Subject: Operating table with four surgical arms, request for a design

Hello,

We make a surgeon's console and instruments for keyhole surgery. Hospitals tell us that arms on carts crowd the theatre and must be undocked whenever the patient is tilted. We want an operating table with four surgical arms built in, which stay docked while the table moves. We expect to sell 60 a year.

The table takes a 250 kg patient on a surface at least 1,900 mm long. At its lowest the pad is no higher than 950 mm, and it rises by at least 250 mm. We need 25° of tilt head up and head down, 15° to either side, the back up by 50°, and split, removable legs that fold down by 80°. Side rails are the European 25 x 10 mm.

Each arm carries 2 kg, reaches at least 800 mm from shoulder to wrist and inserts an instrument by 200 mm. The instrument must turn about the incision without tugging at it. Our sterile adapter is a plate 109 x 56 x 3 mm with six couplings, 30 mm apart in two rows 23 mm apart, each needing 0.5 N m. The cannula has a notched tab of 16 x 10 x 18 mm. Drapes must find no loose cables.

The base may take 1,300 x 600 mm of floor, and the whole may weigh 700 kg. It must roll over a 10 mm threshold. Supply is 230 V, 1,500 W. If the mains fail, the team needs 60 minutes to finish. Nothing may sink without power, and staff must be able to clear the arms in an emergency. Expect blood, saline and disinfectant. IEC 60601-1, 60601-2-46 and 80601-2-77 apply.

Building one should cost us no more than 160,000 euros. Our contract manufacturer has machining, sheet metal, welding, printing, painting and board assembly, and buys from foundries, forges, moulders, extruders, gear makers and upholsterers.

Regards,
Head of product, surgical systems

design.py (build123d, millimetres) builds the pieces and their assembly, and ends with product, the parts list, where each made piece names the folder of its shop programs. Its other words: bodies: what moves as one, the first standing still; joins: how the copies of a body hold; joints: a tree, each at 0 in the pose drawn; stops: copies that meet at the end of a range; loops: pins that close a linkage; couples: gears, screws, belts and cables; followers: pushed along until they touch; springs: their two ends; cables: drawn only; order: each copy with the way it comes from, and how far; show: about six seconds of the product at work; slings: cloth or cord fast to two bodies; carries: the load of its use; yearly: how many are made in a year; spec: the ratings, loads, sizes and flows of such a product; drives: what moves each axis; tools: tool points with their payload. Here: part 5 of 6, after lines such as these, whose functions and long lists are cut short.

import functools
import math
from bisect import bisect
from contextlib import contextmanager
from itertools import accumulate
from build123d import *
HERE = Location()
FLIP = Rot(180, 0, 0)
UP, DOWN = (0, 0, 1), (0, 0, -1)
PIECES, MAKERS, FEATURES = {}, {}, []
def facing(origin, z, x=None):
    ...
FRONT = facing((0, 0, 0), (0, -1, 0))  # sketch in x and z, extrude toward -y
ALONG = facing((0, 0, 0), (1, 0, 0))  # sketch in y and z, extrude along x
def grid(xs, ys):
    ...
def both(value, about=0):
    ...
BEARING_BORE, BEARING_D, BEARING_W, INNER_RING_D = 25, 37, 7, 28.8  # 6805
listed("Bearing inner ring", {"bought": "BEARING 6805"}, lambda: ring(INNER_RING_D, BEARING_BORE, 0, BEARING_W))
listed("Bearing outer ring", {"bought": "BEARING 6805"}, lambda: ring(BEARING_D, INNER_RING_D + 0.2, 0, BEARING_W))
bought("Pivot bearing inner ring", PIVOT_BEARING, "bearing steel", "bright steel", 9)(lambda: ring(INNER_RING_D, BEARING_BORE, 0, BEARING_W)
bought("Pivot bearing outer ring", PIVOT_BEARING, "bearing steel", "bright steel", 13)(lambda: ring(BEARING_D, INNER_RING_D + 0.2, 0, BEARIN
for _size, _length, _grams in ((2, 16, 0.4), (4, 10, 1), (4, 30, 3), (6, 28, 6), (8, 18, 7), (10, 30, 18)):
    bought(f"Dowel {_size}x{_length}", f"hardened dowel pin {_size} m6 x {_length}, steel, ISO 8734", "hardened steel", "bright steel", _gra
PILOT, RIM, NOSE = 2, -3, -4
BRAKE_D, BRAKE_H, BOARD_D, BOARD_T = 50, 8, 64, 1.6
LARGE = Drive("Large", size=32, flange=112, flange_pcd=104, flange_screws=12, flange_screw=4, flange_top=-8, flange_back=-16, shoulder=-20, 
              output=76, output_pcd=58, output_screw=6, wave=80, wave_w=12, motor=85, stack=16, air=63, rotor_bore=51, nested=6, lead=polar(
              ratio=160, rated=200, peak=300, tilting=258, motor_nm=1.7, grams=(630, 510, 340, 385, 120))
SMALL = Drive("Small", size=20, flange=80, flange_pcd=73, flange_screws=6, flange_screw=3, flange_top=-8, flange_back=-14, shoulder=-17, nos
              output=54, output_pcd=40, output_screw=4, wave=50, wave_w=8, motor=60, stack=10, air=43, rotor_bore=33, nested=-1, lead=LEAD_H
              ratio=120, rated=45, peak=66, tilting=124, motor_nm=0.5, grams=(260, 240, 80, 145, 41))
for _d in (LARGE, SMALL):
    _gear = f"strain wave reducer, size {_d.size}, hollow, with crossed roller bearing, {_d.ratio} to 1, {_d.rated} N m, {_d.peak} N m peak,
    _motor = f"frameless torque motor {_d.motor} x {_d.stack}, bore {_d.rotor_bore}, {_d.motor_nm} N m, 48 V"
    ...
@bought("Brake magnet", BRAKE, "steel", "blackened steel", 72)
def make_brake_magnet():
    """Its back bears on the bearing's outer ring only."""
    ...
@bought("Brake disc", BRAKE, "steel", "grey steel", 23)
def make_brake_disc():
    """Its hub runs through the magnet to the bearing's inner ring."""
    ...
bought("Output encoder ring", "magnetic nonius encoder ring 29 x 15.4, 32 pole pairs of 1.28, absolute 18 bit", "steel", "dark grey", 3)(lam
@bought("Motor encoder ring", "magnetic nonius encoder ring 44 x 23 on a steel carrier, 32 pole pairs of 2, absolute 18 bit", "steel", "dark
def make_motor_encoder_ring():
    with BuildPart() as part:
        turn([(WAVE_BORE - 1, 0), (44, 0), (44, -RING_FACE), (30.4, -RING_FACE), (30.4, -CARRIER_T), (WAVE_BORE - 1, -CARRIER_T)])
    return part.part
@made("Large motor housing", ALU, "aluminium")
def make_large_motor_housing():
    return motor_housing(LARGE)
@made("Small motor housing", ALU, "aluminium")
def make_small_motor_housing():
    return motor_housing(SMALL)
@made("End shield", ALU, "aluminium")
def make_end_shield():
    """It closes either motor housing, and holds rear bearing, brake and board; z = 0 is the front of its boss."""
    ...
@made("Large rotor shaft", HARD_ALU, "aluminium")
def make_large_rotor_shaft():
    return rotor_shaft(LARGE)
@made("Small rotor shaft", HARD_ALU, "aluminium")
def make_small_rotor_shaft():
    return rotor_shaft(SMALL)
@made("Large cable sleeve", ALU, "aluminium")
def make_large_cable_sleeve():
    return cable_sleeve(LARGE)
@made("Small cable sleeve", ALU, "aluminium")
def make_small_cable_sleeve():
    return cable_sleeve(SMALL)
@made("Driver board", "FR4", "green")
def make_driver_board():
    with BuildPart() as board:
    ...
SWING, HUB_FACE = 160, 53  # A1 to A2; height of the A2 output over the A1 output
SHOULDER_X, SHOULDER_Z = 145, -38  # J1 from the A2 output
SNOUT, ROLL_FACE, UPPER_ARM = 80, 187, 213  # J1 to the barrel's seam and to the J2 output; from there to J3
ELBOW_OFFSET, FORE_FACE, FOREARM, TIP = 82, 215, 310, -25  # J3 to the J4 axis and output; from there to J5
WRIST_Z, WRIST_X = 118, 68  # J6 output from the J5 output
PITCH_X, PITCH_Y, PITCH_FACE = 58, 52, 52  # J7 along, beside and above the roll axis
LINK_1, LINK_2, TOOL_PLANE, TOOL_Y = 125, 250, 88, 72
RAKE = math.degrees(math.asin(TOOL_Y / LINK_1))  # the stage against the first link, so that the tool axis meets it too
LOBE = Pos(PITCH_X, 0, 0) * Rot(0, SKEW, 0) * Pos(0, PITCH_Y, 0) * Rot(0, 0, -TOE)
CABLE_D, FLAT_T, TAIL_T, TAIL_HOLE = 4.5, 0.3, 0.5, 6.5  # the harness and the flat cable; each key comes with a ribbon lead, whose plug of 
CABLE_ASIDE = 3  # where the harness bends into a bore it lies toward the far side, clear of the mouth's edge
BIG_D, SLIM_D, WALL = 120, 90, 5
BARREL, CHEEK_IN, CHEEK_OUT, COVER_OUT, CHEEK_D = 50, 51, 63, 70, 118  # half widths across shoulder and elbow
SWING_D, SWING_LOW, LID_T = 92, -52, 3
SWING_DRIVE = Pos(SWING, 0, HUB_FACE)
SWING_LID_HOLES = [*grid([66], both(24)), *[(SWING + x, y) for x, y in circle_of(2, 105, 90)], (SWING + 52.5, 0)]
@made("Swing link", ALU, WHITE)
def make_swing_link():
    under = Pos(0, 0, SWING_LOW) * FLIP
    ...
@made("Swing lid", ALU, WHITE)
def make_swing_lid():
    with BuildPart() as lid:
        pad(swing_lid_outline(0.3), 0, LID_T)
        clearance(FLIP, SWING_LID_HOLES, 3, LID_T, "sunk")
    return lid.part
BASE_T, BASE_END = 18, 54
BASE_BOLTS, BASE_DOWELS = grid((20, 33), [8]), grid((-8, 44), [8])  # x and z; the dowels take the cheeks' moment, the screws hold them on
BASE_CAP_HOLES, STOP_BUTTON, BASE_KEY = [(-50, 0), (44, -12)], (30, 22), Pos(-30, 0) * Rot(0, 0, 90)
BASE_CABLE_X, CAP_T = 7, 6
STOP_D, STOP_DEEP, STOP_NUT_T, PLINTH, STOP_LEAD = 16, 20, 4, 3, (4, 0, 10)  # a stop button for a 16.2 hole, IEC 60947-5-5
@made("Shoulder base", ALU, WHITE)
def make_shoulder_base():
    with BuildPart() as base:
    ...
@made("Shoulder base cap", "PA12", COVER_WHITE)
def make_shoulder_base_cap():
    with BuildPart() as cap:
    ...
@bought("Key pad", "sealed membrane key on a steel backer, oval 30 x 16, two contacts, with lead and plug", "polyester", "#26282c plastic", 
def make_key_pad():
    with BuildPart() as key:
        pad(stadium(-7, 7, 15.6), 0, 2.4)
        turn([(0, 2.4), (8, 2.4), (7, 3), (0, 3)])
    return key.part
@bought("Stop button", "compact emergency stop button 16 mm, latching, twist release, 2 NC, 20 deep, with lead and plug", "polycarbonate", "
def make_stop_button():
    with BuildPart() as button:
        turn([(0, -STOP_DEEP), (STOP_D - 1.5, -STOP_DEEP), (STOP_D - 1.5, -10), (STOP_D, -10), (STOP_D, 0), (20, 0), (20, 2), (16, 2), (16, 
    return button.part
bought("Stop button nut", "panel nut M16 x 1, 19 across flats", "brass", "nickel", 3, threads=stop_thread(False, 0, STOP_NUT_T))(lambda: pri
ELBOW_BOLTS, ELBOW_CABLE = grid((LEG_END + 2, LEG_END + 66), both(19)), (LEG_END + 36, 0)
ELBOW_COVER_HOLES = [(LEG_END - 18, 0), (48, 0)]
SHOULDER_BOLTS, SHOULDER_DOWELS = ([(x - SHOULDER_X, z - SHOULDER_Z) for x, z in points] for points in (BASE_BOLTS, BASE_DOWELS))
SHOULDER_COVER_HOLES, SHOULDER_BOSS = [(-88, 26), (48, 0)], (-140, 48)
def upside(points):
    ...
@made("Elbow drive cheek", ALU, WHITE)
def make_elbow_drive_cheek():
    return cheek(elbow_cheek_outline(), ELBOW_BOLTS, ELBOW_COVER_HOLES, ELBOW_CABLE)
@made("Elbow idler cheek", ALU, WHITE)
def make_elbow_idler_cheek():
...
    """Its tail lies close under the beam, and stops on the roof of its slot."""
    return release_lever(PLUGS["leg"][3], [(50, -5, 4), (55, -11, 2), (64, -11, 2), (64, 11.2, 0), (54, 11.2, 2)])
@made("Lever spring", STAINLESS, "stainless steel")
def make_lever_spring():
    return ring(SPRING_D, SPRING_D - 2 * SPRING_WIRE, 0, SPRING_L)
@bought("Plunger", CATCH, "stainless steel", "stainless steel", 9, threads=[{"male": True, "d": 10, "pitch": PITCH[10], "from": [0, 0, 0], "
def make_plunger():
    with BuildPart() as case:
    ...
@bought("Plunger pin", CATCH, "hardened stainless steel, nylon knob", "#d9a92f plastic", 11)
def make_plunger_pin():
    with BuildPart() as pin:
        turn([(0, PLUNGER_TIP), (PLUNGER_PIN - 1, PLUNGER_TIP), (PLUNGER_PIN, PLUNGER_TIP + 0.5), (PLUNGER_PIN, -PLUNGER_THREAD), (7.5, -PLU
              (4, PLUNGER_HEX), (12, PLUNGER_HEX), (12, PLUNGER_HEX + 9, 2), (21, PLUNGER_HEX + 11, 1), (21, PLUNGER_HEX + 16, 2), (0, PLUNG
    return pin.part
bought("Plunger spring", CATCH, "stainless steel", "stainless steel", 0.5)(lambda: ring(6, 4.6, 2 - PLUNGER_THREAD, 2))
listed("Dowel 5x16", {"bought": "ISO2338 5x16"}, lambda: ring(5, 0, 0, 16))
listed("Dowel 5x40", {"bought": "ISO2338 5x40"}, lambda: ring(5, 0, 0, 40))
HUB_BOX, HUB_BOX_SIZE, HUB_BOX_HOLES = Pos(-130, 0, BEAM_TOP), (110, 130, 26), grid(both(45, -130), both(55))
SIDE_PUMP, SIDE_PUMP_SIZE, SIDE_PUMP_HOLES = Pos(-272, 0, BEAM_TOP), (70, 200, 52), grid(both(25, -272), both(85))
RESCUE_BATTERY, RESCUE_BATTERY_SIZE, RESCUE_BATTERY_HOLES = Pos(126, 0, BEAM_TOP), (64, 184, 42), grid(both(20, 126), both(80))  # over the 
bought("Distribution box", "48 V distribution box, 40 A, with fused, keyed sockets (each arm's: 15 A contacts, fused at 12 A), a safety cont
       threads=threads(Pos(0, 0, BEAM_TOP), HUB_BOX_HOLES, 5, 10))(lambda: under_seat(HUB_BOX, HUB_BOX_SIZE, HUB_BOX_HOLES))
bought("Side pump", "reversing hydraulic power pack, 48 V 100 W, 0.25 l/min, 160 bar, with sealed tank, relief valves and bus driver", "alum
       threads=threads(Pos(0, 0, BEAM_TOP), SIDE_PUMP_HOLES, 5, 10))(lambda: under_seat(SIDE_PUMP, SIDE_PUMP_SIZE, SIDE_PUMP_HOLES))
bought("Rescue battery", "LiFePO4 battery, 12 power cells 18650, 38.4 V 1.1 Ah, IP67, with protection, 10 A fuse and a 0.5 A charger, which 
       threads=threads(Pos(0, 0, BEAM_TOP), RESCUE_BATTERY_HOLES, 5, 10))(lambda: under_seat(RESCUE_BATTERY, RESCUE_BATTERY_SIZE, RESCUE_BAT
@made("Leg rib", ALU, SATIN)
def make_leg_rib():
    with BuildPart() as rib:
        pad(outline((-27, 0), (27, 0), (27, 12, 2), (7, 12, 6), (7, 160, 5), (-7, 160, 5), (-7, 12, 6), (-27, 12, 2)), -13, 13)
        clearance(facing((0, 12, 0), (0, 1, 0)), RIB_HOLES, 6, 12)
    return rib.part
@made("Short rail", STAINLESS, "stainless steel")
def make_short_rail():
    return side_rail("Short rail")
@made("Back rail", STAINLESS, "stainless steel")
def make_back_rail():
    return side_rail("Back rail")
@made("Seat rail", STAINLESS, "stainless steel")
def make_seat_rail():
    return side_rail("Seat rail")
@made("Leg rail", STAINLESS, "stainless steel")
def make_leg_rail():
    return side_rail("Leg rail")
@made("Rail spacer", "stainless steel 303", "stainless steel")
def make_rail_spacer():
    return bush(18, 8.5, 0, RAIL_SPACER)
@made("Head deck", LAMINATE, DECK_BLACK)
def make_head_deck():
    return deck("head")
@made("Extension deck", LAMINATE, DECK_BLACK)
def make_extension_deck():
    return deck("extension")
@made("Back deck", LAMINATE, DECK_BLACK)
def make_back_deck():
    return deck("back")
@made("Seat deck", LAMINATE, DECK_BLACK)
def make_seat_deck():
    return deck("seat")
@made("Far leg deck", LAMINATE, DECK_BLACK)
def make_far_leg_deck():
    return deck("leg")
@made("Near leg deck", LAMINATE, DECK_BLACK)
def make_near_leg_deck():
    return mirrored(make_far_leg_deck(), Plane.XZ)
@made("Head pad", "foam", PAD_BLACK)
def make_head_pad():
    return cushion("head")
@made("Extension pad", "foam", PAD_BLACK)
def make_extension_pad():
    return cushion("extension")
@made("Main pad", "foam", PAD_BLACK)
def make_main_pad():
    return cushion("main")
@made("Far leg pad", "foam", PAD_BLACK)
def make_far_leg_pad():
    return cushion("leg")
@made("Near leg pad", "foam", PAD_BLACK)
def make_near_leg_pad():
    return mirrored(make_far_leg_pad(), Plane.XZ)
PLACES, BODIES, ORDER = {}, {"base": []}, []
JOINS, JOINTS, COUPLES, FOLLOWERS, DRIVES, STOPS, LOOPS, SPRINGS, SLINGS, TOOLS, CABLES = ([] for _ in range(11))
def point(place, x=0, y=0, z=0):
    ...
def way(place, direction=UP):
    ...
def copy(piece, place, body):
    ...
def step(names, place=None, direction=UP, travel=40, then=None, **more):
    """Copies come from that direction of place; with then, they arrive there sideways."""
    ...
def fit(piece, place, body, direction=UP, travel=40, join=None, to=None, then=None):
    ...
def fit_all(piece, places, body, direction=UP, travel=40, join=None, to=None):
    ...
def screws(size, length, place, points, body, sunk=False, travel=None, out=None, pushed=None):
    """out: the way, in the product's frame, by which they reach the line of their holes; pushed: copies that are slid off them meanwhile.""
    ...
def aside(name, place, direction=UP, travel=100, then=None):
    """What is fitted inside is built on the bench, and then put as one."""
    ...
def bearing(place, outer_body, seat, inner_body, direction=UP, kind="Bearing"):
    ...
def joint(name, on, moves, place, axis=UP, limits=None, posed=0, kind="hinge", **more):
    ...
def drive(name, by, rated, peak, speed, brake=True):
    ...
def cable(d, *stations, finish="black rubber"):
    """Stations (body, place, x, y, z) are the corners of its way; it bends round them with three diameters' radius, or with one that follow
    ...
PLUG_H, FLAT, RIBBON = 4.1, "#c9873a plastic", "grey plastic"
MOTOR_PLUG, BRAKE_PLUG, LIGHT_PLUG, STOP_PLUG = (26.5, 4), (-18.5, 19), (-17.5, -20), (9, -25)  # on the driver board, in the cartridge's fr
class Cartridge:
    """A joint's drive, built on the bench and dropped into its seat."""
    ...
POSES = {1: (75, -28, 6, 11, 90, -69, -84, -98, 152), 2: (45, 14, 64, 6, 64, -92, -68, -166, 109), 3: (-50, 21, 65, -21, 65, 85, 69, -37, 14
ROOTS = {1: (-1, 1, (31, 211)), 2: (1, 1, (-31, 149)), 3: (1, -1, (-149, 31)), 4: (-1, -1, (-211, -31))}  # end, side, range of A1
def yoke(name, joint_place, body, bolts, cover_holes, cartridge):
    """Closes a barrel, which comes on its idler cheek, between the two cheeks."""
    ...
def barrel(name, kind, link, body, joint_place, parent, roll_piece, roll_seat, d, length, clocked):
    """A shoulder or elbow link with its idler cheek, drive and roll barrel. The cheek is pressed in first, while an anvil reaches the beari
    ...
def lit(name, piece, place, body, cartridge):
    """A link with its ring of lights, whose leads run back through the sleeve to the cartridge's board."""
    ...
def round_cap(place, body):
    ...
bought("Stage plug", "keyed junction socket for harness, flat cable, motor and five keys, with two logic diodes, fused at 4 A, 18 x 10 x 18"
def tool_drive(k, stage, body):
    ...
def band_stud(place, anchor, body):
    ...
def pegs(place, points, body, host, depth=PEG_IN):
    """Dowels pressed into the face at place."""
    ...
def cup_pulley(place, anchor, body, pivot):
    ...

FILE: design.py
def arm(k):
    a1, a2, j1, j2, j3, j4, j5, j6, j7 = POSES[k]
    end, side, swing_range = ROOTS[k]
    swing = TOP * Pos(CARRIER_X + end * ROOT_X, side * ROOT_Y, ROOT_Z) * Rot(0, 0, a1)
    base = swing * SWING_DRIVE * Rot(0, 0, a2)
    shoulder_axis = base * Pos(SHOULDER_X, 0, SHOULDER_Z)
    shoulder = shoulder_axis * Rot(0, -j1, 0)
    upper = shoulder * Pos(ROLL_FACE, 0, 0) * Rot(j2, 0, 0)
    elbow_axis = upper * Pos(UPPER_ARM, 0, 0)
    elbow = elbow_axis * Rot(0, -j3, 0)
    fore = elbow * Pos(FORE_FACE, 0, -ELBOW_OFFSET) * Rot(j4, 0, 0)
    wrist = fore * Pos(FOREARM, 0, TIP) * Rot(0, 0, j5)
    roll = wrist * Pos(WRIST_X, 0, WRIST_Z) * Rot(j6, 0, 0)
    lobe = roll * LOBE
    first = lobe * Rot(0, 0, -j7)
    second = first * Pos(LINK_1, 0) * Rot(0, 0, j7)
    pivot = second * Pos(LINK_2, 0) * Rot(0, 0, RAKE - j7)
    SW, BA, SH, UA, EL, FA, WR, RO, L1, L2, ST = (f"{name} {k}" for name in ("swing link", "shoulder base", "shoulder", "upper arm", "elbow", "forearm", "wrist", "roll link", "first link", "second link", "stage"))

    root = Cartridge(f"A1 swing {k}", LARGE, TOP * Pos(CARRIER_X, 0, 0) * Rot(0, 0, 90 - 90 * side) * root_place(side * end * ROOT_X), "seat", swing * FLIP, SW).bolt_in(travel=34, out=(0, side * 400, 0))
    with aside(f"arm {k}", TOP, DOWN, 8, then=(0, side * 900, 0)):
        link = fit("Swing link", swing, SW)
        outboard = bearing(swing * Pos(0, 0, SWING_LOW), SW, link, "seat", DOWN)
        mount = Cartridge(f"A2 mount {k}", LARGE, swing * SWING_DRIVE, SW, base * Rot(0, 0, 30), BA).bolt_in()
        plate = fit("Shoulder base", base, BA, UP, 15)
        mount.bolt_on(BASE_T - 8, 20)
        for flank in (1, -1):
            fit_all("Dowel 8x18", [base * facing((x, flank * (CHEEK_IN - 10), z), (0, flank, 0)) for x, z in BASE_DOWELS], BA, UP, 15, "press", plate)
        with aside(f"base cap {k}", base, UP, 25):
            cap = fit("Shoulder base cap", base * Pos(0, 0, BASE_T), BA)
            fit("Stop button", base * Pos(*STOP_BUTTON, BASE_T + CAP_T + PLINTH), BA, UP, 25)
            fit("Stop button nut", base * Pos(*STOP_BUTTON, BASE_T + CAP_T - STOP_NUT_T), BA, DOWN, 20)
            fit("Key pad", base * Pos(0, 0, BASE_T + CAP_T - 2) * BASE_KEY, BA, UP, 10, "glue", cap)
        screws(3, 10, base * Pos(0, 0, BASE_T + CAP_T), BASE_CAP_HOLES, BA, sunk=True)
        fit("Swing lid", swing * Pos(0, 0, SWING_LOW), SW, DOWN, 15)  # key pad and stop button are plugged in under it
        screws(3, 8, swing * Pos(0, 0, SWING_LOW) * FLIP, SWING_LID_HOLES, SW, sunk=True)

        seat = shoulder * Pos(ROLL_FACE, 0, 0) * ALONG
        with aside(f"shoulder {k}", shoulder, (0, -1, 0), 100):
            pitch = barrel(f"J1 shoulder {k}", "Shoulder", shoulder, SH, shoulder_axis, BA, "Shoulder roll barrel", seat, LARGE, ROLL_FACE - SNOUT, 180)
        yoke("Shoulder", shoulder_axis, BA, SHOULDER_BOLTS, SHOULDER_COVER_HOLES, pitch)
        twist = Cartridge(f"J2 shoulder roll {k}", LARGE, seat, SH, upper * ROOT, UA).bolt_in()
        with aside(f"upper arm {k}", upper, (1, 0, 0), 20):
            lit("Upper arm", "Upper arm", upper, UA, twist)
        twist.bolt_on(ROOT_T, 16, UPPER_END + 10)

        seat = elbow * Pos(FORE_FACE, 0, -ELBOW_OFFSET) * ALONG
        with aside(f"elbow {k}", upper, (0, -1, 0), 100):
            bend = barrel(f"J3 elbow {k}", "Elbow", elbow, EL, elbow_axis, UA, "Forearm roll barrel", seat, SMALL, FORE_FACE - SNOUT, -60)
        yoke("Elbow", elbow_axis, UA, ELBOW_BOLTS, ELBOW_COVER_HOLES, bend)
        spin = Cartridge(f"J4 forearm roll {k}", SMALL, seat, EL, fore * ROOT, FA).bolt_in()
        fit("Forearm hub", fore * ROOT, FA, UP, 15)
        spin.bolt_on(ROOT_T, 16, 40)
        with aside(f"forearm {k}", fore, (1, 0, 0), 40):
            blade = lit("Forearm", "Forearm", fore, FA, spin)
            fit("Clutch keys", fore * KEYS, FA, UP, 10, "glue", blade)
        for place in HUB_SCREWS:
            screws(4, 16, fore * place * Pos(0, 0, SLIM_D / 2), [(0, 0)], FA, sunk=True)

        with aside(f"wrist {k}", wrist, UP, 20):
            fit("Wrist housing", wrist, WR)
            nod = Cartridge(f"J5 wrist {k}", SMALL, wrist * WRIST_DRIVE, WR, fore * TIP_DRIVE, FA).bolt_in()
            rolling = Cartridge(f"J6 roll {k}", SMALL, wrist * ROLL_DRIVE * Rot(0, 0, 60), WR, roll * ROOT, RO).bolt_in()
            round_cap(wrist * Pos(0, 0, WRIST_TOP), WR)
            fit("Roll link", roll, RO, (1, 0, 0), 20)
            rolling.bolt_on(ROOT_T, 16, ROLL_END + 15)
            lean = Cartridge(f"J7 pitch {k}", SMALL, roll * PITCH_DRIVE * Rot(0, 0, 60), RO, first * Pos(0, 0, PITCH_FACE), L1)
            round_cap(roll * ROLL_NOSE, RO)
            round_cap(roll * LOBE_END, RO)

            with aside(f"pitch shaft {k}", first, UP, 15):  # shaft and neck each stand on the anvil for their press fits, so that the reducer's bearing takes none of the force
                shaft = fit("Pitch shaft", first, L1)
                pegs(first * Pos(0, 0, FIRST_LID), SHAFT_DOWELS, L1, shaft)
            lean.bolt_on(6, 16)
            with aside(f"pitch neck {k}", lobe, UP, 75):
                neck = fit("Pitch neck", lobe, RO)
                neck_ring = bearing(lobe, RO, neck, L1, UP, "Neck bearing")
            JOINS.append([neck_ring, shaft, "glue"])
            screws(3, 25, lobe * Pos(0, 0, NECK_SCREW_SEAT), SMALL.flange_holes, RO)
            band_stud(lobe, "neck", RO)
            far = first * Pos(LINK_1, 0)
            with aside(f"first link {k}", first, UP, 45):
                first_tray = fit("First pitch link", first, L1)
                pegs(far * Pos(0, 0, FIRST_FLOOR), POST_DOWELS, L1, first_tray)
                post = fit("Pitch post", far, L1)
                screws(4, 12, far * Pos(0, 0, FIRST_LOW) * FLIP, POST_HOLES, L1, sunk=True)
                with aside(f"link pulley {k}", first, UP, 45):
                    pulley = fit("Link pulley", second, L2)
                    band_stud(second, "link", L2)
                    JOINS.extend([bearing(second * Pos(0, 0, z), L2, pulley, L1, direction, "Pivot bearing"), post, "press"] for z, direction in ((95, DOWN), (SECOND_LOW - BEARING_W, UP)))
                    pegs(second * Pos(0, 0, SECOND_LOW), SLEEVE_DOWELS, L2, pulley)
            bands = [fit("First band", first, L1, UP, 45)]
            fit("First pitch lid", first, L1, UP, 30)
            screws(3, 12, first * Pos(0, 0, FIRST_TOP), FIRST_LID_HOLES, L1, sunk=True)
            screws(4, 12, first * Pos(0, 0, FIRST_TOP), SHAFT_HOLES, L1, sunk=True)
            for place in WINDOWS:
                fit("Window plug", first * place, L1, UP, 6, "press", first_tray)
            with aside(f"second link {k}", second, UP, 25):
                tray = fit("Second pitch link", second, L2)
                lower_ring = bearing(second * Pos(LINK_2, 0, SECOND_LOW), L2, tray, ST, DOWN, "Pivot bearing")
            screws(3, 12, second * Pos(0, 0, SECOND_FLOOR), SLEEVE_HOLES, L2, sunk=True)
            fit("Post spacer", far, L1, UP, 30)
            cups = [cup_pulley(far, "post", L1, post)]
            with aside(f"tool drive {k}", pivot, DOWN, 17, then=(0, 200, 0)):
                frame = tool_drive(k, pivot * STAGE, ST)
                pegs(pivot * Pos(0, 0, TOOL_PLANE + STAGE_W / 2), STUB_DOWELS, ST, frame, STUB_PEG_IN)
                stub = fit("Stage stub", pivot, ST, UP, 15)
                screws(3, 10, pivot * Pos(0, 0, TOOL_PLANE + STAGE_W / 2 + 4), STUB_HOLES, ST, sunk=True)
            upper_ring = bearing(second * Pos(LINK_2, 0, PIVOT_END - BEARING_W), L2, tray, ST, UP, "Pivot bearing")  # last, by both its rings: until then an anvil reaches the first bearing through its seat
            JOINS.extend([name, stub, "press"] for name in (lower_ring, upper_ring))
            cups.append(cup_pulley(pivot, "stage", ST, stub))
            bands.append(fit("Second band", second, L2, UP, 25))
            fit("Second pitch lid", second, L2, UP, 15)
            screws(3, 10, second * Pos(0, 0, SECOND_TOP), SECOND_LID_HOLES, L2, sunk=True)
        nod.bolt_on(ROOT_T, 16, 60)
        hatch = fore * TIP_HATCH * Pos(0, 0, 0.5 - HATCH_T)
        with aside(f"tip cover {k}", hatch, UP, 15):
            cover = fit("Forearm tip cover", hatch, FA)
            fit("Key socket", fore * KEY_SOCKET, FA, UP, 10, "glue", cover)
        screws(3, 8, hatch * Pos(0, 0, HATCH_T + 0.5), TIP_HOLES, FA, sunk=True)
    root.bolt_on(14, 25, 70, (0, side * 400, 0))

    root.axis("seat", SW, -1, swing_range, a1, 15)
    mount.axis(SW, BA, 1, (-90, 90), a2, 15)
    pitch.axis(BA, SH, -1, (-105, 110), j1, 30)  # further down the barrel would meet the swing link
    twist.axis(SH, UA, 1, (-170, 170), j2, 30)
    bend.axis(UA, EL, -1, (0, 170), j3, 30)
    spin.axis(EL, FA, 1, (-170, 170), j4, 45)
    nod.axis(FA, WR, -1, (-120, 120), j5, 45)
    rolling.axis(WR, RO, 1, (-175, 175), j6, 90)
    lean.axis(RO, L1, -1, PITCH_RANGE, j7, 90)
    joint(f"second pivot {k}", L1, L2, second * Pos(0, 0, 106))
    joint(f"third pivot {k}", L2, ST, pivot * Pos(0, 0, 125), DOWN)
    COUPLES.extend([{"follows": f"second pivot {k}", "drive": lean.name, "ratio": 1, "between": [pulley, neck], "belt": bands[0]},
                    {"follows": f"third pivot {k}", "drive": f"second pivot {k}", "ratio": 1, "between": cups[::-1], "belt": bands[1]}])

    # The harness runs from board to board, through every sleeve.
    lane, low, base_x, elbow_x = CHEEK_OUT + 2.5, BARREL - RIM + pitch.z, BASE_CABLE_X - CABLE_ASIDE, ELBOW_CABLE[0] - CABLE_ASIDE
    cable(CABLE_D, *root.sleeve(), (SW, swing, 0, 0, -18.4), (SW, swing, 72, 0, -44.6), (SW, swing, 112, 0, HUB_FACE + mount.z), mount.plug())
    cable(CABLE_D, *mount.sleeve(), (BA, base, 0, 0, 12.5), (BA, base, base_x, 40, 12.5), (BA, base, base_x, lane, 12.5), (BA, base, 52, lane, 10), (BA, shoulder_axis, 0, lane, 0), *pitch.sleeve()[::-1])
    cable(CABLE_D, pitch.plug(), (SH, shoulder, 47, low, 0), (SH, shoulder, 63, -17, 0), twist.plug())
    cable(CABLE_D, *twist.sleeve(), (UA, elbow_axis, elbow_x, 0, 0), (UA, elbow_axis, elbow_x, lane, 0), (UA, elbow_axis, 0, lane, 0), *bend.sleeve()[::-1])
    cable(CABLE_D, bend.plug(), (EL, elbow, 0, low, -50.5), (EL, elbow, 4, -6, -52), (EL, elbow, 30, 0, -80), (EL, elbow, 95, 0, -ELBOW_OFFSET), spin.plug())
    cable(CABLE_D, *spin.sleeve(), (FA, fore, 35, 0, 0), (FA, fore, 110, 0, -29), (FA, fore, 165, 0, -39), (FA, fore, FOREARM, 0, -48), *nod.sleeve()[::-1])
    cable(CABLE_D, nod.plug(), (WR, wrist, -25, 0, WRIST_Z - 22), rolling.plug())
    cable(CABLE_D, *rolling.sleeve(), (RO, roll, 22, 0, 0), (RO, lobe, 0, -50, PITCH_FACE + lean.z), lean.plug())
    cable(CABLE_D, *lean.sleeve(), (L1, first, -CABLE_ASIDE, 0, 107), (L1, first, 42, 0, 107), (L1, first, 84, 0, 88.3), (L1, first, LINK_1 + CABLE_ASIDE, 0, 88.3),
          (L2, second, -CABLE_ASIDE, 0, 142), (L2, second, LINK_2 + CABLE_ASIDE, 0, 142), (ST, pivot * STAGE, 0, 7, 0))
    cable(1.6, (BA, base, STOP_BUTTON[0] - 5.5, STOP_BUTTON[1] - 4.7, STOP_LEAD[2]), (BA, base, *STOP_LEAD), (SW, base, *STOP_LEAD[:2], mount.z), mount.plug(*STOP_PLUG), finish="yellow plastic")
    cable(TAIL_T, (BA, base * BASE_KEY, 0, 0, BASE_T + CAP_T - 2), (BA, base * BASE_KEY, 0, 0, BASE_T + 0.5), (BA, base, -4, 0, BASE_T + 0.5), (SW, base, -4, 0, mount.z), mount.plug(*LIGHT_PLUG), finish=RIBBON)
    socket, (long, _, high) = fore * KEY_SOCKET, KEY_SOCKET_SIZE
    cable(TAIL_T, (FA, fore * KEYS, 0, 0, 0), (FA, fore * KEYS, 0, 0, -20), (FA, socket, -long - 8, 0, 9), (FA, socket, -long, 0, high / 2), (FA, socket, -long / 2, 0, high / 2), finish=RIBBON)
    cable(TAIL_T, (FA, socket, long / 2, 0, high / 2), (FA, socket, long, 0, high / 2), (FA, fore, FOREARM, -4, KEYS.position.Z), (WR, fore, FOREARM, -4, TIP - nod.z), nod.plug(*LIGHT_PLUG), finish=RIBBON)
    return root, outboard


def earth_place(name):
    return BASE * Pos(*EARTH_STUDS[name], DECK_TOP) * Rot(0, 0, 90)

TOP_STUD = TOP * Pos(CROSS_FOOT, 0, 0) * ALONG * TOP_EARTH


def earth_stud(place, body):
    """Its seat is masked from the paint."""
    fit("Earth lug", place, body, UP, 10)
    screws(4, 8, place * Pos(0, 0, LUG_T), [(0, 0)], body)


def retainer(place, body):
    fit("Large washer", place, body, UP, 10)
    screws(10, 16, place * Pos(0, 0, 2.5), [(0, 0)], body)


def shroud(name, body, host):
    """Its two halves, each with its tabs, slide together and are screwed and welded on."""
    places = [Pos(0, 0, SHROUDS[name][2]) * Rot(0, 0, angle) for angle in (0, 180)]
    for n, place in enumerate(places, 1):
        with aside(f"{name.lower()} shroud {n}", place, (0, 1, 0), 170):
            half = fit(f"{name} shroud", place, body, join="weld", to=host)
            for z in SHROUD_SCREWS[name]:
                fit("Shroud tab", place * shroud_end(name) * Pos(0, z, -SHROUD_T - SHEET), body, DOWN, 10, "weld", half)
    for place in places if SHROUD_SCREWS[name] else ():
        screws(2.5, 4, place * shroud_end(name), grid([-SHROUD_SCREW_Y], SHROUD_SCREWS[name]), body)
    return half


def base_and_column():
    frame = fit("Base frame", BASE, "base")
    for n, (x, y) in enumerate(CASTORS, 1):
        place = BASE * Pos(x, y) * Rot(0, 0, 180 * (x > 0))
        step([copy("Castor fork", place, "base"), copy("Castor wheels", place, f"wheel {n}")], place, DOWN, 100)
        screws(8, 16, place * Pos(0, 0, DECK_LOW - 5) * FLIP, CASTOR_HOLES, "base")
        joint(f"wheel {n}", "base", f"wheel {n}", place * WHEEL)
    for x, y in JACKS:
        place = BASE * Pos(x, y)
        step([copy("Jack", place, "base"), copy("Jack foot", place, "base")], place, DOWN, 100)
        screws(8, 20, place * Pos(0, 0, DECK_LOW - 8) * FLIP, JACK_HOLES, "base")
        fit("Cable bush", place * Pos(0, 0, DECK_TOP), "base", UP, 15, "press", frame)
    for name in EARTH_STUDS:
        earth_stud(earth_place(name), "base")
    for name, place in zip(BOX_SIZES, BOXES):
        fit(name, BASE * place, "base", UP, 100)
        screws(5, 10, BASE * place * Pos(0, 0, 3), box_holes(name), "base")
    board = BASE * POWER_BOARD
    fit_all("Board spacer", [board * Pos(x, y) for x, y in POWER_BOARD_HOLES], "base", UP, 100)
    fit("Power board", board * Pos(0, 0, STANDOFF), "base", UP, 100)
    screws(3, 16, board * Pos(0, 0, STANDOFF + BOARD_T), POWER_BOARD_HOLES, "base")
    for end, panel in ((1, "Socket panel"), (-1, "End panel")):
        place = BASE * panel_face(end)
        for piece, x in PANEL_PARTS[end].items():
            fit(PANEL_GROMMETS[piece], place * Pos(x, PANEL_CABLE_Z), "base", UP, 15, "press", frame)
        with aside(panel.lower(), place, UP, 20):
            fit("Panel gasket", place, "base", DOWN, 10, "glue", fit(panel, place, "base"))
            for piece, x in PANEL_PARTS[end].items():
                fit(piece, place * Pos(x, PANEL_Z, PANEL_DEPTH), "base", UP, 35)
                fit("Panel nut", place * Pos(x, PANEL_Z, PANEL_DEPTH - 7), "base", DOWN, 50)
        screws(5, 12, place * Pos(0, 0, 5), PANEL_HOLES, "base")

    lower, eye_at = Vector(TRUNNION[0], 0, TRUNNION[1]), (TOP * Pos(LEVER, 0, 0)).position
    tilter = Plane(lower, x_dir=Vector(0, 1, 0).cross(eye_at - lower), z_dir=eye_at - lower).location
    slides = []
    with aside("column", HERE, UP, 120):
        foot = fit("Mast foot", Pos(0, 0, FOOT_LOW), "base")
        mast = fit("Mast", HERE, "base", UP, 20, "weld", foot)
        fit("Cable bush", ALONG * Pos(0, MAST_CABLE, MAST_W / 2), "base", UP, 15, "press", mast)
        lifter = [copy("Lift actuator", HERE, "base"), copy("Lift rod", HERE, "column")]
        step(lifter, HERE, UP, MAST_TOP)
        screws(8, 30, Pos(0, 0, FOOT_LOW) * FLIP, LIFT_HOLES, "base", sunk=True)
        for angle in (0, 180):
            face = Rot(0, 0, angle) * FRONT * Pos(0, 0, GUIDE_SEAT)
            fit("Rail shim", face, "base", UP, 10, "glue", mast)
            blocks = [copy("Column block", face * Pos(0, z), "column") for z in GUIDE_BLOCKS]
            step([copy("Column rail", face, "base"), *blocks], face, UP, 40)
            screws(6, 20, face * Pos(0, 0, 13), grid([0], GUIDE_SCREWS[3:]), "base")
            screws(6, 20, face * Pos(0, 0, 13), grid([0], GUIDE_SCREWS[:3]), "base", pushed=dict.fromkeys(blocks, [0, 0, LIFT]))
        fit("Column bridge", HERE, "column", UP, 20)
        screws(12, 30, Pos(0, 0, BRIDGE_LOW + BRIDGE_T - 13), [(0, 0)], "column")
        for near, face in ((True, FRONT), (False, Rot(0, 0, 180) * FRONT)):
            fit("Column cheek", face * Pos(0, 0, UPRIGHT_IN), "column", UP, 40)
            screws(10, 40, face * Pos(0, 0, SLIDE_IN), BRIDGE_HOLES, "column")
            fit("Slide shim", face * Pos(0, 0, SLIDE_IN - SHIM_T), "column", UP, 40)
            with aside(f"{'near' if near else 'far'} slide with dowels", face, UP, 40):
                slides.append(fit("Column slide", FRONT * Pos(0, 0, SLIDE_IN if near else -SLIDE_OUT), "column"))
                fit_all("Dowel 6x28", [face * Pos(x, z, SLIDE_IN - BLOCK_DOWEL_IN) for x, z in SLIDE_DOWELS], "column", DOWN, 25, "press", slides[-1])
            holes = [(x, z + y) for z in GUIDE_BLOCKS for x, y in GUIDE_HOLES]
            fit_all("Heavy washer", [face * Pos(x, z, SLIDE_OUT) for x, z in holes], "column", UP, 10)
            screws(6, 35, face * Pos(0, 0, SLIDE_OUT + 3), holes, "column")
            screws(10, 45, face * Pos(0, 0, SLIDE_OUT), UPRIGHT_HOLES, "column")
            if near:
                tilt_unit = [copy("Tilt actuator", tilter, "tilt actuator"), copy("Tilt rod", tilter, "tilt rod")]
                step(tilt_unit, HERE, (0, 1, 0), 200)
    screws(10, 40, Pos(0, 0, MAST_LOW), FOOT_HOLES, "base")
    fit("Shunt regulator", Pos(SHUNT_X, 0, MAST_LOW), "base", UP, 100)
    screws(5, 10, Pos(SHUNT_X, 0, MAST_LOW + 3), box_holes("Shunt regulator"), "base")

    halves = [BASE * Rot(0, 0, angle) for angle in (0, 180)]
    for half in halves:
        fit("Side skirt", half, "base", (0, 1, 0), 60)
        screws(5, 10, half * Pos(0, 0, DECK_TOP + SHEET), SIDE_SKIRT_HOLES, "base")
    for half in halves:
        for piece, holes in (("Left skirt corner", SKIRT_HOLES), ("Right skirt corner", upside(SKIRT_HOLES))):
            fit(piece, half, "base", UP, 140)
            screws(5, 10, half * Pos(0, 0, DECK_TOP + SKIRT_T), holes, "base")
    top, band = BASE * Pos(0, 0, BASE_TOP - SHEET), BASE * Pos(0, 0, BASE_TOP - BAND_H)
    with aside("base cover", HERE, UP, 700):
        cover = fit("Base cover", top, "base")
        fit("End band", band * Rot(0, 0, 180), "base", DOWN, 20, "weld", cover)
        for angle in (0, 180):
            fit("Side band", band * Rot(0, 0, angle), "base", DOWN, 20, "weld", cover)
        lower_shroud = shroud("Lower", "base", cover)
        fit_all("Weld standoff", [BASE * Pos(x, y, DECK_TOP) for x, y in COVER_NUTS], "base", DOWN, 40, "weld", cover)
        fit("Shroud wiper", HERE, "base", UP, 20, "glue", lower_shroud)
    with aside("end cover", HERE, (1, 0, 0), SEAM_LAP + 2, then=(0, 0, 60)):
        cover = fit("End cover", top, "base")
        fit("End band", band, "base", DOWN, 20, "weld", cover)
        fit("Seam gasket", top, "base", UP, 10, "glue", fit("Seam strip", top * Pos(0, 0, -SHEET), "base", DOWN, 40, "weld", cover))
        fit_all("Weld standoff", [BASE * Pos(x, y, DECK_TOP) for x, y in END_COVER_NUTS], "base", DOWN, 40, "weld", cover)
    screws(6, 35, BASE * Pos(0, 0, DECK_LOW + COVER_SPOT_DEEP) * FLIP, upside(COVER_NUTS + END_COVER_NUTS), "base")
    with aside("shrouds", HERE, UP, 600):
        collar = fit("Collar", Pos(0, 0, COLLAR_Z), "shrouds")
        for name in ("Inner", "Upper"):
            shroud(name, "shrouds", collar)

    crank = TOP * CRANK
    with aside("gimbal", tilter, UP, 120):
        gimbal = fit("Gimbal", TOP, "gimbal")
        for place in GIMBAL_BUSHES:
            fit("Pivot bush", TOP * place, "gimbal", UP, 35, "press", gimbal)
        fit_all("Dowel 10x30", [crank * Pos(x, y, -15) for x, y in CRANK_DOWELS], "gimbal", UP, 20, "press", gimbal)
        hub = fit("Side tilt crank", crank, "gimbal", UP, 20)
        screws(8, 35, crank * Pos(0, 0, CRANK_T), CRANK_HOLES, "gimbal")
        fit("Pivot bush", crank * Pos(0, 0, CRANK_HUB), "gimbal", UP, 35, "press", hub)
    for angle in (0, 180):
        pivot_pin(Rot(0, 0, angle) * FRONT * Pos(0, PIVOT_Z, SLIDE_IN), "column")
    fit("Tilt pin", TOP * FRONT * Pos(LEVER, 0, SPINE), "gimbal", UP, 70)
    retainer(TOP * FRONT * Pos(LEVER, 0, SPINE - TILT_PIN_L) * FLIP, "gimbal")

    joint("lift", "base", "column", Pos(0, 0, 300), UP, (0, LIFT), kind="slide")
    joint("shrouds", "base", "shrouds", Pos(0, 0, COLLAR_Z), UP, (0, LIFT - SHROUD_LAG), kind="slide")
    STOPS.append({"joint": "shrouds", "at": 0, "between": [collar, lower_shroud]})
    FOLLOWERS.append({"joint": "shrouds", "between": [collar, slides[0]], "toward": -1})
    joint("tilt", "column", "gimbal", TOP, (0, -1, 0), (-TILT_RANGE, TILT_RANGE), TILT)
    joint("tilt trunnion", "column", "tilt actuator", tilter, (0, 1, 0))
    joint("tilt stroke", "tilt actuator", "tilt rod", tilter * Pos(0, 0, 300), UP, TILT_STROKE, kind="slide")
    LOOPS.append({"between": ["tilt rod", "gimbal"], "at": point(TOP, LEVER), "axis": [0, 1, 0]})
    STOPS.extend({"joint": name, "at": round(at, 3), "between": unit} for name, ends, unit in (("lift", (0, LIFT), lifter), ("tilt stroke", TILT_STROKE, tilt_unit)) for at in ends)
    drive("lift", lifter, *(1000 * force for force in LIFT_FORCES), 20)
    drive("tilt", tilt_unit, *(int(force * tilt_arm(TILT_RANGE)) for force in TILT_FORCES), 2)  # the arm is shortest with the head right down
    return tilter, collar


def pivot_pin(place, body):
    fit("Pivot pin", place, body, UP, 60)
    screws(6, 25, place * Pos(0, 0, 8), PIN_HOLES, body)


SIDES = {"Near": 1, "Far": -1}
BEAMS = TOP * FRONT


def outward(side, x=0, z=0, out=BEAM_OUT, inward=False):
    """On a beam, looking out of it; a far beam's y runs down."""
    return BEAMS * Pos(x, z, side * out) * (FLIP if (side < 0) != inward else HERE)


def rail(section, side, body):
    name, x = RAIL_AT[section]
    holes = grid(RAILS[name][1], [0])
    place = outward(side, x, RAIL_Z)
    fit_all("Rail spacer", [place * Pos(*hole) for hole in holes], body, UP, 20)
    fit(name, place * Pos(0, 0, RAIL_SPACER), body, UP, 20)
    screws(8, 40, place * Pos(0, 0, RAIL_SPACER + RAIL_SECTION[1]), holes, body, sunk=True)


def deck_on(section, piece, body, ys=both(DECK_Y)):
    plate = fit(piece, TOP * Pos(0, 0, BEAM_TOP), body, UP, 20)
    screws(5, 16, TOP * Pos(0, 0, BEAM_TOP + DECK_T), grid(DECKS[section][2], ys), body, sunk=True)
    return plate


def plug_pins(section, side, beam, body):
    x, toward, *_ = PLUGS[section]
    for piece, (_, length, z) in PLUG_PINS.items():
        fit(piece, BEAMS * facing((x + toward * length, z, side * BEAM_MID), (-toward, 0, 0)), body, UP, 40, "press", beam)


def latch(section, side, name, beam, socket_beam, body):
    """The sprung lever that hooks a section in."""
    x, toward, low, reach = PLUGS[section]
    place, travel = BEAMS * Pos(x, low, side * BEAM_MID) * Rot(0, 90 - 90 * toward, 0), LEVER_TRAVEL[section]
    spring = fit("Lever spring", place * facing((reach + 28, SPRING_LOW, 0), (0, 1, 0)), body, DOWN, 35)
    lever = fit(f"{section.title()} lever", place, name, (0, -1, 0), 30)
    fit("Dowel 5x40", outward(side, x + toward * reach, low + 9) * Pos(0, 0, -40), body, UP, 45, "press", beam)
    joint(name, body, name, place * Pos(reach, 9), UP, (0, travel))
    STOPS.extend([{"joint": name, "at": 0, "between": [lever, socket_beam]}, {"joint": name, "at": travel, "between": [lever, beam]}])
    SPRINGS.append({"copy": spring, "from": [name, point(place, reach + 28, SPRING_LOW)], "to": [body, point(place, reach + 28, SPRING_LOW + SPRING_L)]})
    return lever


def plunger(name, side, body):
    place = outward(side, *tuple(PLUNGER.position), inward=True)
    case, pin, spring = unit = [copy("Plunger", place, body), copy("Plunger pin", place, name), copy("Plunger spring", place, body)]
    step(unit, place, UP, 45)
    joint(name, body, name, place, UP, (0, PLUNGER_TRAVEL), kind="slide")
    STOPS.extend({"joint": name, "at": at, "between": [pin, case]} for at in (0, PLUNGER_TRAVEL))
    SPRINGS.append({"copy": spring, "from": [name, point(place, 0, 0, 2 - PLUNGER_THREAD)], "to": [body, point(place, 0, 0, 2)]})


def head_release(name, side, beam, lock):
    """The sprung pawl of one side, with its handle."""
    place, middle = BEAMS * PAWL, side * (LOCK_FACE + 0.1 + PAWL_T / 2)
    seat_end = place * facing((PAWL_BACK - LATCH_SPRING_L, PAWL_SPRING, side * PAWL_SPRING_OUT), (1, 0, 0))
    spring = fit("Latch spring", seat_end, "head", UP, 13, then=way(seat_end.inverse() * BEAMS, (0, 0, side * 30)))
    pawl = fit("Head pawl", place * Pos(0, 0, middle - PAWL_T / 2), name, (0, 0, side), 20)
    fit("Pawl screw", place * Pos(0, 0, side * (LOCK_FACE - PAWL_PIN_IN)) * (HERE if side > 0 else FLIP), "head", UP, 45)
    fit("Release handle", place * Pos(0, 0, middle) * (HERE if side > 0 else FLIP) * facing((PAWL_BACK, side * PAWL_WIRE, 0), (0, -1, 0), (-1, 0, 0)), name, (1, 0, 0), 30, "glue", pawl)
    joint(name, "head", name, place * Pos(0, 0, middle), DOWN, (0, PAWL_TRAVEL))
    STOPS.extend([{"joint": name, "at": 0, "between": [pawl, lock]}, {"joint": name, "at": PAWL_TRAVEL, "between": [pawl, beam]}])
    SPRINGS.append({"copy": spring, "from": ["head", point(seat_end)], "to": [name, point(seat_end, 0, 0, LATCH_SPRING_L)]})
    return pawl


def top_frame(collar):
    for piece, x, turned in (("Foot cross member", CROSS_FOOT, 1), ("Head cross member", CROSS_HEAD - CROSS_T, -1)):
        if turned < 0:
            ends = [TOP * Pos(SIDE_PLANE, *pin) for pin in (CRANK_PIN, ANCHOR_PIN)]
            along = ends[1].position - ends[0].position
            roller = Plane(ends[0].position, x_dir=Vector(way(TOP, (1, 0, 0))).cross(along), z_dir=along).location
            unit = [copy("Side actuator", roller, "side actuator"), copy("Side rod", roller, "side rod")]
            step(unit, TOP, (-1, 0, 0), 60)
            retainer(ends[0] * facing((10 - SPIGOT_L, 0, 0), (-1, 0, 0)), "gimbal")
        fit(piece, TOP * Pos(x, 0, 0) * ALONG, "seat", (0, 0, turned), 40)
        pivot_pin(TOP * facing((x + CROSS_T * (turned > 0), 0, 0), (turned, 0, 0)), "seat")
    retainer(ends[1] * facing((SPIGOT_L - 10, 0, 0), (1, 0, 0)), "seat")
    earth_stud(TOP_STUD, "seat")
    joint("side tilt", "gimbal", "seat", TOP, (1, 0, 0), (-SIDE_RANGE, SIDE_RANGE))  # the whole range once the lift has risen by SHROUD_LAG; 5 degrees at its lowest, and less than 20 beyond 15 of tilt
    joint("side trunnion", "gimbal", "side actuator", ends[0], (1, 0, 0))
    joint("side stroke", "side actuator", "side rod", roller * Pos(0, 0, 120), UP, SIDE_STROKE, kind="slide")
    LOOPS.append({"between": ["side rod", "seat"], "at": point(ends[1]), "axis": way(TOP, (1, 0, 0))})
    STOPS.extend({"joint": "side stroke", "at": round(at, 3), "between": unit} for at in SIDE_STROKE)
    drive("side tilt", unit, 790, 1150, 2)

    hinges, sockets, bars, carriers = {}, {}, {}, []
    for name, side in SIDES.items():
        carrier, leg = TOP * Pos(CARRIER_X, 0, 0) * Rot(0, 0, 90 + 90 * side), f"{name.lower()} knuckle"
        carriers.append(fit("Arm carrier", carrier, "seat", (0, 1, 0), 200))
        screws(10, 40, carrier * Pos(0, 0, -11), grid(both(CROSS_X), CROSS_Y), "seat")
        fit_all("Root cap", [carrier * Pos(x, ROOT_Y, BEAM_LOW) for x in both(ROOT_X)], "seat", UP, 20, "glue", carriers[-1])
        with aside(f"{name.lower()} side", TOP, UP, 12, then=(0, -side * 200, 0)):
            beam = fit(f"{name} seat beam", BEAMS, "seat")
            for section, piece, body in (("back", "back beam", "back"), ("leg", "leg knuckle", leg)):
                place = BEAMS * HINGE_PLACES[section] * Pos(0, 0, side * HINGE_FLOOR) * (FLIP if side > 0 else HERE)
                fit("Pivot bush", place * Pos(0, 0, HINGE_FLOOR - BEAM_IN), "seat", UP, 35, "press", beam)
                with aside(f"{name.lower()} {section} hinge", place, UP, 70):
                    hinges[section, side] = [copy("Hinge drive", place, "seat"), copy("Hinge drive output", place, body)]
                    step(hinges[section, side])
                    with aside(f"{name.lower()} {piece} with dowels", BEAMS, (0, 0, side), 80):
                        sockets[section, side] = fit(f"{name} {piece}", BEAMS, body)
                        fit_all("Dowel 10x30", [place * HINGE_FLANGE * Pos(x, y, -HINGE_DOWEL_IN) for x, y in HINGE_DOWELS], body, DOWN, 20, "press", sockets[section, side])
                    screws(8, 20, place * HINGE_FLANGE * Pos(0, 0, BEAM_IN - 2 - TONGUE_IN - 8.5), HINGE_HOLES, body)
                screws(6, 20, place * Pos(0, 0, HINGE_SCREW_SEAT), HINGE_CASE_HOLES, "seat", travel=60)
        screws(10, 50, carrier * Pos(0, 0, ROOT_Z - RIM + 51) * FLIP, upside(CARRIER_BOLTS), "seat", travel=110, out=(0, -side * 400, 0))
        rail("seat", side, "seat")
        bars[side] = carrier
        joint(f"{name.lower()} leg", "seat", leg, BEAMS * HINGE_PLACES["leg"] * Pos(0, 0, side * BEAM_MID), UP, (-90, 20))  # fully down only with the top raised
        drive(f"{name.lower()} leg", hinges["leg", side], HINGE_RATED, HINGE_PEAK, 3)
    joint("back", "seat", "back", BEAMS * HINGE_PLACES["back"], DOWN, (-30, 60))
    for side in SIDES.values():
        drive("back", hinges["back", side], HINGE_RATED, HINGE_PEAK, 3)
    bellows = copy("Bellows", HERE, "shrouds")
    step([bellows], in_place="wound")
    JOINS.extend([bellows, rim, "glue"] for rim in (collar, *carriers))
    SLINGS.append([bellows, "shrouds", "seat"])
    return sockets, bars, roller


def sections(sockets):
    for side in SIDES.values():
        rail("back", side, "back")
    on_deck = TOP * Pos(0, 0, BEAM_TOP + DECK_T)
    with aside("seat deck", TOP, UP, 70):
        seat_deck = fit("Seat deck", TOP * Pos(0, 0, BEAM_TOP), "seat")
        for piece, holes in (("Distribution box", HUB_BOX_HOLES), ("Side pump", SIDE_PUMP_HOLES), ("Rescue battery", RESCUE_BATTERY_HOLES)):
            fit(piece, TOP, "seat", DOWN, 20)
            screws(5, 16, on_deck, holes, "seat", sunk=True)
    screws(5, 16, on_deck, grid(DECKS["seat"][2], both(DECK_Y)), "seat", sunk=True)
    back_deck = deck_on("back", "Back deck", "back")
    main_pad = fit("Main pad", on_deck, "seat", UP, 30, "glue", seat_deck)  # all pads lie on self-adhesive hook-and-loop strip
    JOINS.append([main_pad, back_deck, "glue"])
    next(j for j in JOINTS if j["name"] == "back")["flexes"] = main_pad
    for name, side in SIDES.items():
        body, lever_joint, catch = (f"{name.lower()} leg {part}" for part in ("plate", "lever", "catch"))
        with aside(body, TOP, (1, 0, 0), 80):
            beam = fit(f"{name} leg beam", BEAMS, body)
            plug_pins("leg", side, beam, body)
            for x in RIB_X:
                rib = TOP * Pos(x, -side * BEAM_IN, BEAM_TOP - 13) * Rot(0, 0, 90 - 90 * side)
                fit("Leg rib", rib, body, (0, 1, 0), 20)
                screws(6, 20, rib * facing((0, 12, 0), (0, 1, 0)), RIB_HOLES, body)
            rail("leg", side, body)
            fit(f"{name} leg pad", on_deck, body, UP, 30, "glue", deck_on("leg", f"{name} leg deck", body, [-side * DECK_Y]))
        latch("leg", side, lever_joint, beam, sockets["leg", side], body)
        plunger(catch, side, f"{name.lower()} knuckle")
        joint(f"{name.lower()} leg plug", f"{name.lower()} knuckle", body, outward(side, LEG_JOINT, PLUG_Z, BEAM_MID), (1, 0, 0), (0, 40), kind="slide", comes_out=True,
              after={lever_joint: LEVER_TRAVEL["leg"], catch: PLUNGER_TRAVEL}, holds_by="hand")  # hook and plunger latch it home, and a hand carries it only once it is unlatched
        STOPS.append({"joint": f"{name.lower()} leg plug", "at": 0, "between": [beam, sockets["leg", side]]})
    beams = {}
    with aside("extension", TOP, (-1, 0, 0), 80):
        plate = fit("Extension deck", TOP * Pos(0, 0, BEAM_TOP), "extension")
        for name, side in SIDES.items():
            beams[side] = fit(f"{name} extension beam", BEAMS, "extension", (0, -1, 0), 30)
            screws(5, 16, on_deck, grid(DECKS["extension"][2], [-side * DECK_Y]), "extension", sunk=True)  # drawn tight in a jig that sets the pins' spacing
            plug_pins("extension", side, beams[side], "extension")
        for name, side in SIDES.items():
            place = outward(side, *HEAD_HINGE)
            fit_all("Dowel 5x16", [place * Pos(x, y, -LOCK_T - 8) for x, y in LOCK_DOWELS], "extension", UP, 20, "press", beams[side])
            lock = fit("Head lock", place * Pos(0, 0, -LOCK_T), "extension", UP, 40)
            screws(4, 16, place, LOCK_HOLES, "extension", sunk=True)
            fit("Head axle", place, "head", UP, 45)
            with aside(f"{name.lower()} head beam", BEAMS, (0, 0, -side), 50):
                head = fit(f"{name} head beam", BEAMS, "head")
                pin = fit("Dowel 5x16", outward(side, HEAD_HINGE[0] - STOP_R, HEAD_HINGE[1], EAR - 13), "head", UP, 20, "press", head)
            screws(5, 20, place * Pos(0, 0, BEAM_IN - BEAM_OUT) * FLIP, LOCK_OUT_HOLES, "head")
            pawl = head_release(f"{name.lower()} head release", side, head, lock)
        fit("Head handle", BEAMS * Pos(*HANDLE_AT), "head", (-1, 0, 0), 40)
        for side in SIDES.values():
            screws(6, 25, outward(side, *HANDLE_AT, BEAM_OUT - 31), [(0, 0)], "head", travel=60)
            rail("extension", side, "extension")
            rail("head", side, "head")
        fit("Head pad", on_deck, "head", UP, 30, "glue", deck_on("head", "Head deck", "head"))
        fit("Extension pad", on_deck, "extension", UP, 30, "glue", plate)
    levers = [f"{name.lower()} extension lever" for name in SIDES]
    hooks = [latch("extension", side, lever, beams[side], sockets["back", side], "extension") for lever, side in zip(levers, SIDES.values())]
    joint("extension plug", "back", "extension", BEAMS * Pos(BACK_END, PLUG_Z), (-1, 0, 0), (0, 40), kind="slide", comes_out=True,
          after=dict.fromkeys(levers, LEVER_TRAVEL["extension"]), holds_by=[hooks[0], sockets["back", 1]])
    joint("head", "extension", "head", BEAMS * Pos(*HEAD_HINGE), DOWN, HEAD_RANGE, after={f"{name.lower()} head release": PAWL_TRAVEL for name in SIDES}, holds_by=[pawl, lock])
    STOPS.extend({"joint": "head", "at": at, "between": [pin, beams[-1]]} for at in HEAD_RANGE)


EARTH = "#8fbf26 plastic"
# The tilt actuator's lead and the side cylinder's hoses hang in loops beside the gimbal, which open as the top tilts
TILT_LOOP, TILT_LOOP_R = [(-220, 95, 45), (-125, 115, 15), (-125, 115, -55), (-165, 85, -90)], 26
HOSE_LOOP, HOSE_LOOP_R = [(-80, 25), (-125, 15), (-125, -27)], 20

def table_wiring(roots, tilter, roller):
    """The ties that hold each cable near its ends are not drawn."""
    def in_base(*points):
        return [("base", BASE, *p) for p in points]

    def in_top(*points):
        return [("seat", TOP, *p) for p in points]

    def down_to(name, height):
        x, y = POWER_PLUGS[name]
        return (board + x, y, height), (board + x, y, TUB_FLOOR + STANDOFF + 12)

    def from_panel(piece, end=1, bore=0, bend=36):
        """The cable's diameter, and its way straight through its grommet."""
        d, x = GROMMETS[PANEL_GROMMETS[piece]][bore]
        return d, *(("base", BASE * panel_face(end), PANEL_PARTS[end][piece] + x, PANEL_CABLE_Z, z) for z in (PANEL_DEPTH - 28, -bend))

    board, lane = POWER_BOARD.position.X, 130
    wall, supply, battery, computer, pump = TUB[-1][0], SUPPLY.position.X + 43, BATTERY.position.X + 110, COMPUTER.position.X, JACK_PUMP.position.X
    computer_top, pump_top = (TUB_FLOOR + BOX_SIZES[name][2] for name in ("Control computer", "Jack pump"))
    cable(*from_panel("Mains inlet"), *in_base((wall - 35, 30, 116), (340, 96, 116), (326, lane, 108), (60, lane, 108), (5, 128, 124), (-10, 70, 124), (-10, 70, TUB_FLOOR + 50)), finish="grey rubber")
    lug = ("base", earth_place("mains"))
    cable(*from_panel("Mains inlet", bore=1, bend=30), *in_base((wall - 34, -30, 120)), (*lug, 40, 0, LUG_WIRE[2]), (*lug, *LUG_WIRE), finish=EARTH)
    cable(7, *in_base((supply, 112, 80), (75, lane, 80), (310, lane, 80), (345, 70, 98), *down_to("supply", 98)), finish="red rubber")
    cable(7, *in_base((battery, -100, 112), (30, -112, 112), (66, -lane, 104), (310, -lane, 104), (345, -88, 100), *down_to("battery", 100)), finish="red rubber")
    cable(5, *in_base((battery, -86, 122), (30, -104, 122), (66, -lane, 114), (306, -lane, 114), (335, -80, 109), (345, -40, 104), *down_to("charger", 100)), finish="red rubber")
    cable(6, *in_base((computer + 30, -20, computer_top), (computer + 30, -20, 131), (-336, -112, 124), (-305, -lane, 100), (-260, -lane, 80), (316, -lane, 80), (352, -76, 88), *down_to("computer", 90)))
    cable(*from_panel("Power button", -1, bend=29), *in_base((29 - wall, 0, 137), (-400, -50, 137), (-305, -lane, 134), (320, -lane, 124), (360, -82, 118), *down_to("power button", 112)))
    cable(5, *in_base((pump, 70, pump_top), (pump, 70, 122), (pump + 18, lane, 114), (-250, lane, 94), (312, lane, 94), (356, 74, 106), *down_to("jack pump", 100)))
    for x, y in JACKS:  # their hoses
        over, side, port = DECK_TOP + 7, math.copysign(1, y), pump + math.copysign(12, x)
        run = [(port, side * 45, pump_top), (port, side * 45, over), (port, side * 165, over)] + [(335, side * 165, over)] * (x > 0)
        cable(4, *in_base(*run, (x, y, over), (x, y, DECK_LOW)))
    for d, name, y in ((6, "lift", 2.3), (3, "lift control", -3.2)):
        cable(d, ("base", HERE, LIFTER_D / 2, y, MAST_CABLE), ("base", HERE, 80, y, MAST_CABLE), *in_base(*down_to(name, MAST_CABLE)))
    shunt_lead = [(x - 6.5, y, z) for x, y, z in down_to("lift", SHUNT_LEAD_Z)]  # beside the lift's lead, in the same plug
    cable(6, ("base", HERE, SHUNT_X + CASE_SIZES["Shunt regulator"][0] / 2, *shunt_lead[0][1:]), *in_base(*shunt_lead), finish="red rubber")
    cable(*from_panel("Console socket", bend=33), *in_base((wall - 35, -68, 94), (360, -84, 92), (312, -lane, 92), (-250, -lane, 92), (-300, -lane, 116), (-330, -96, 131), (computer + 50, 0, 131), (computer + 50, 0, computer_top)), finish="blue rubber")
    cable(*from_panel("Hand control socket", bend=33), *in_base((wall - 32, 38, 104), *down_to("hand control", 104)))
    box_x, box_y, box_z = HUB_BOX.position.X, HUB_BOX_SIZE[1] / 2, BEAM_TOP - HUB_BOX_SIZE[2] / 2
    box_end = box_x + HUB_BOX_SIZE[0] / 2

    def up_the_column(x, z):
        """It hangs in a loop, which rolls up as the top rises."""
        return [("base", HERE, 155, -62, z), ("base", HERE, x, -62, z), ("base", HERE, x, -62, 430), ("base", HERE, x, 0, 430), ("column", HERE, x, 0, 205), ("column", HERE, x, 62, 205), ("column", HERE, x, 62, PIVOT_Z - 130)]

    cable(10, *in_base(*down_to("trunk", 126)[::-1], (board - 24, -6, 126)), *up_the_column(100, 118), *in_top((66, 58, -20), (62, 55, box_z), (box_end, 30, box_z)))
    cable(5, *in_base(*down_to("rescue", 135)[::-1], (board - 24, -48, 135)), *up_the_column(117, 136), *in_top((84, 58, -20), (82, 73, box_z), (box_end, 56, box_z)), finish="yellow rubber")
    cable(5, *in_base(*down_to("trunk control", 134)[::-1], (board - 30, -20, 134)), *up_the_column(110, 130), *in_top((75, 58, -20), (73, 64, box_z), (box_end, 44, box_z)))
    lug = ("base", earth_place("top"))
    cable(3, (*lug, *LUG_WIRE), (*lug, 40, 0, LUG_WIRE[2]), *up_the_column(123, 141), ("seat", TOP_STUD, 45, 0, LUG_WIRE[2]), ("seat", TOP_STUD, *LUG_WIRE), finish=EARTH)
    for root in roots:
        x, y, z = (TOP.inverse() * root.seat * Pos(0, 0, root.z)).position
        side, foot = math.copysign(1, y), x > box_x
        cable(CABLE_D, *in_top((box_x + (40 if foot else -40), side * box_y, box_z), (box_x + (40 if foot else -40), side * 130, box_z), (x, side * 150, 10), (x, side * 158, z + 2), (x, y - side * 24, z + 1)))
    for side in (1, -1):
        for x, socket_x in ((BACK_X + HINGE_MOTOR_END, -14), (LEG_X - HINGE_MOTOR_END, 14)):
            cable(5, *in_top((box_x + socket_x, side * box_y, box_z), (box_x + socket_x, side * 140, box_z), (box_x + socket_x, side * 172, HINGE_Z), (x, side * 172, HINGE_Z)))
    cable(6, *in_top((box_x - 55, 20, box_z), *((*at, TILT_LOOP_R) for at in ((box_x - 90, 20, box_z), *TILT_LOOP))), ("tilt actuator", tilter, 0, 70, 330, TILT_LOOP_R), ("tilt actuator", tilter, 0, TILTER_D / 2, 330))
    cable(5, *in_top((box_x - 55, -20, box_z), (SIDE_PUMP.position.X + SIDE_PUMP_SIZE[0] / 2, -20, box_z)))
    cable(5, *in_top((box_end, -40, box_z), (RESCUE_BATTERY.position.X - RESCUE_BATTERY_SIZE[0] / 2, -40, box_z)), finish="yellow rubber")
    cable(3, *in_top((box_x - 55, -45, box_z), (box_x - 85, -45, box_z), (box_x - 85, -60, 25), (SIDE_PLANE, -60, 25)), *(("side actuator", roller, x, 0, 50) for x in (45, SIDE_D / 2)))  # its position sensor
    for across in both(8):  # its two hoses
        port = math.sqrt((SIDE_D / 2) ** 2 - across ** 2)
        cable(5, *in_top((SIDE_PLANE + across, -80, BEAM_TOP - SIDE_PUMP_SIZE[2]), *((SIDE_PLANE + across, *at, HOSE_LOOP_R) for at in HOSE_LOOP)), ("side actuator", roller, 50, across, 32, HOSE_LOOP_R), ("side actuator", roller, port, across, 32))


def robot():
    tilter, collar = base_and_column()
    sockets, carriers, roller = top_frame(collar)
    roots = []
    for side, numbers in ((1, (3, 4)), (-1, (2, 1))):
        arms = [arm(k) for k in numbers]
        bar = fit("Lower bar", carriers[side], "seat", DOWN, 62, then=(0, 500, 0))
        screws(10, 60, carriers[side] * Pos(0, 0, BAR_TOP - BAR_T + 39) * FLIP, upside(POST_BOLTS), "seat", travel=105, out=(0, -side * 400, 0))
        JOINS.extend([outboard, bar, "glue"] for _, outboard in arms)
        roots += [root for root, _ in arms]
    sections(sockets)
    table_wiring(roots, tilter, roller)


robot()

def copies(piece):
    solid = MAKERS[piece]()
    return [Compound.cast(solid.wrapped.Moved(place.wrapped)) for place in PLACES[piece]]


if __name__ == "__main__":
    assembly = Compound(children=[
        *copies("Base frame"),  # Base frame
        *copies("Castor fork"),  # Castor fork
        *copies("Castor wheels"),  # Castor wheels
        *copies("Screw M8x16"),  # Screw M8x16
        *copies("Jack"),  # Jack
        *copies("Jack foot"),  # Jack foot
        *copies("Screw M8x20"),  # Screw M8x20
        *copies("Cable bush"),  # Cable bush
        *copies("Earth lug"),  # Earth lug
        *copies("Screw M4x8"),  # Screw M4x8
        *copies("Battery"),  # Battery
        *copies("Screw M5x10"),  # Screw M5x10
        *copies("Power supply"),  # Power supply
        *copies("Control computer"),  # Control computer
        *copies("Jack pump"),  # Jack pump
        *copies("Board spacer"),  # Board spacer
        *copies("Power board"),  # Power board
        *copies("Screw M3x16"),  # Screw M3x16
        *copies("Signal grommet"),  # Signal grommet
        *copies("Mains grommet"),  # Mains grommet
        *copies("Socket panel"),  # Socket panel
        *copies("Panel gasket"),  # Panel gasket
        *copies("Console socket"),  # Console socket
        *copies("Panel nut"),  # Panel nut
        *copies("Mains inlet"),  # Mains inlet
        *copies("Hand control socket"),  # Hand control socket
        *copies("Screw M5x12"),  # Screw M5x12
        *copies("Button grommet"),  # Button grommet
        *copies("End panel"),  # End panel
        *copies("Power button"),  # Power button
        *copies("Mast foot"),  # Mast foot
        *copies("Mast"),  # Mast
        *copies("Lift actuator"),  # Lift actuator
        *copies("Lift rod"),  # Lift rod
        *copies("Sunk screw M8x30"),  # Sunk screw M8x30
        *copies("Rail shim"),  # Rail shim
        *copies("Column block"),  # Column block
        *copies("Column rail"),  # Column rail
        *copies("Screw M6x20"),  # Screw M6x20
        *copies("Column bridge"),  # Column bridge
        *copies("Screw M12x30"),  # Screw M12x30
        *copies("Column cheek"),  # Column cheek
        *copies("Screw M10x40"),  # Screw M10x40
        *copies("Slide shim"),  # Slide shim
        *copies("Column slide"),  # Column slide
        *copies("Dowel 6x28"),  # Dowel 6x28
        *copies("Heavy washer"),  # Heavy washer
        *copies("Screw M6x35"),  # Screw M6x35
        *copies("Screw M10x45"),  # Screw M10x45
        *copies("Tilt actuator"),  # Tilt actuator
        *copies("Tilt rod"),  # Tilt rod
        *copies("Shunt regulator"),  # Shunt regulator
        *copies("Side skirt"),  # Side skirt
        *copies("Left skirt corner"),  # Left skirt corner
        *copies("Right skirt corner"),  # Right skirt corner
        *copies("Base cover"),  # Base cover
        *copies("End band"),  # End band
        *copies("Side band"),  # Side band
        *copies("Lower shroud"),  # Lower shroud
        *copies("Shroud tab"),  # Shroud tab
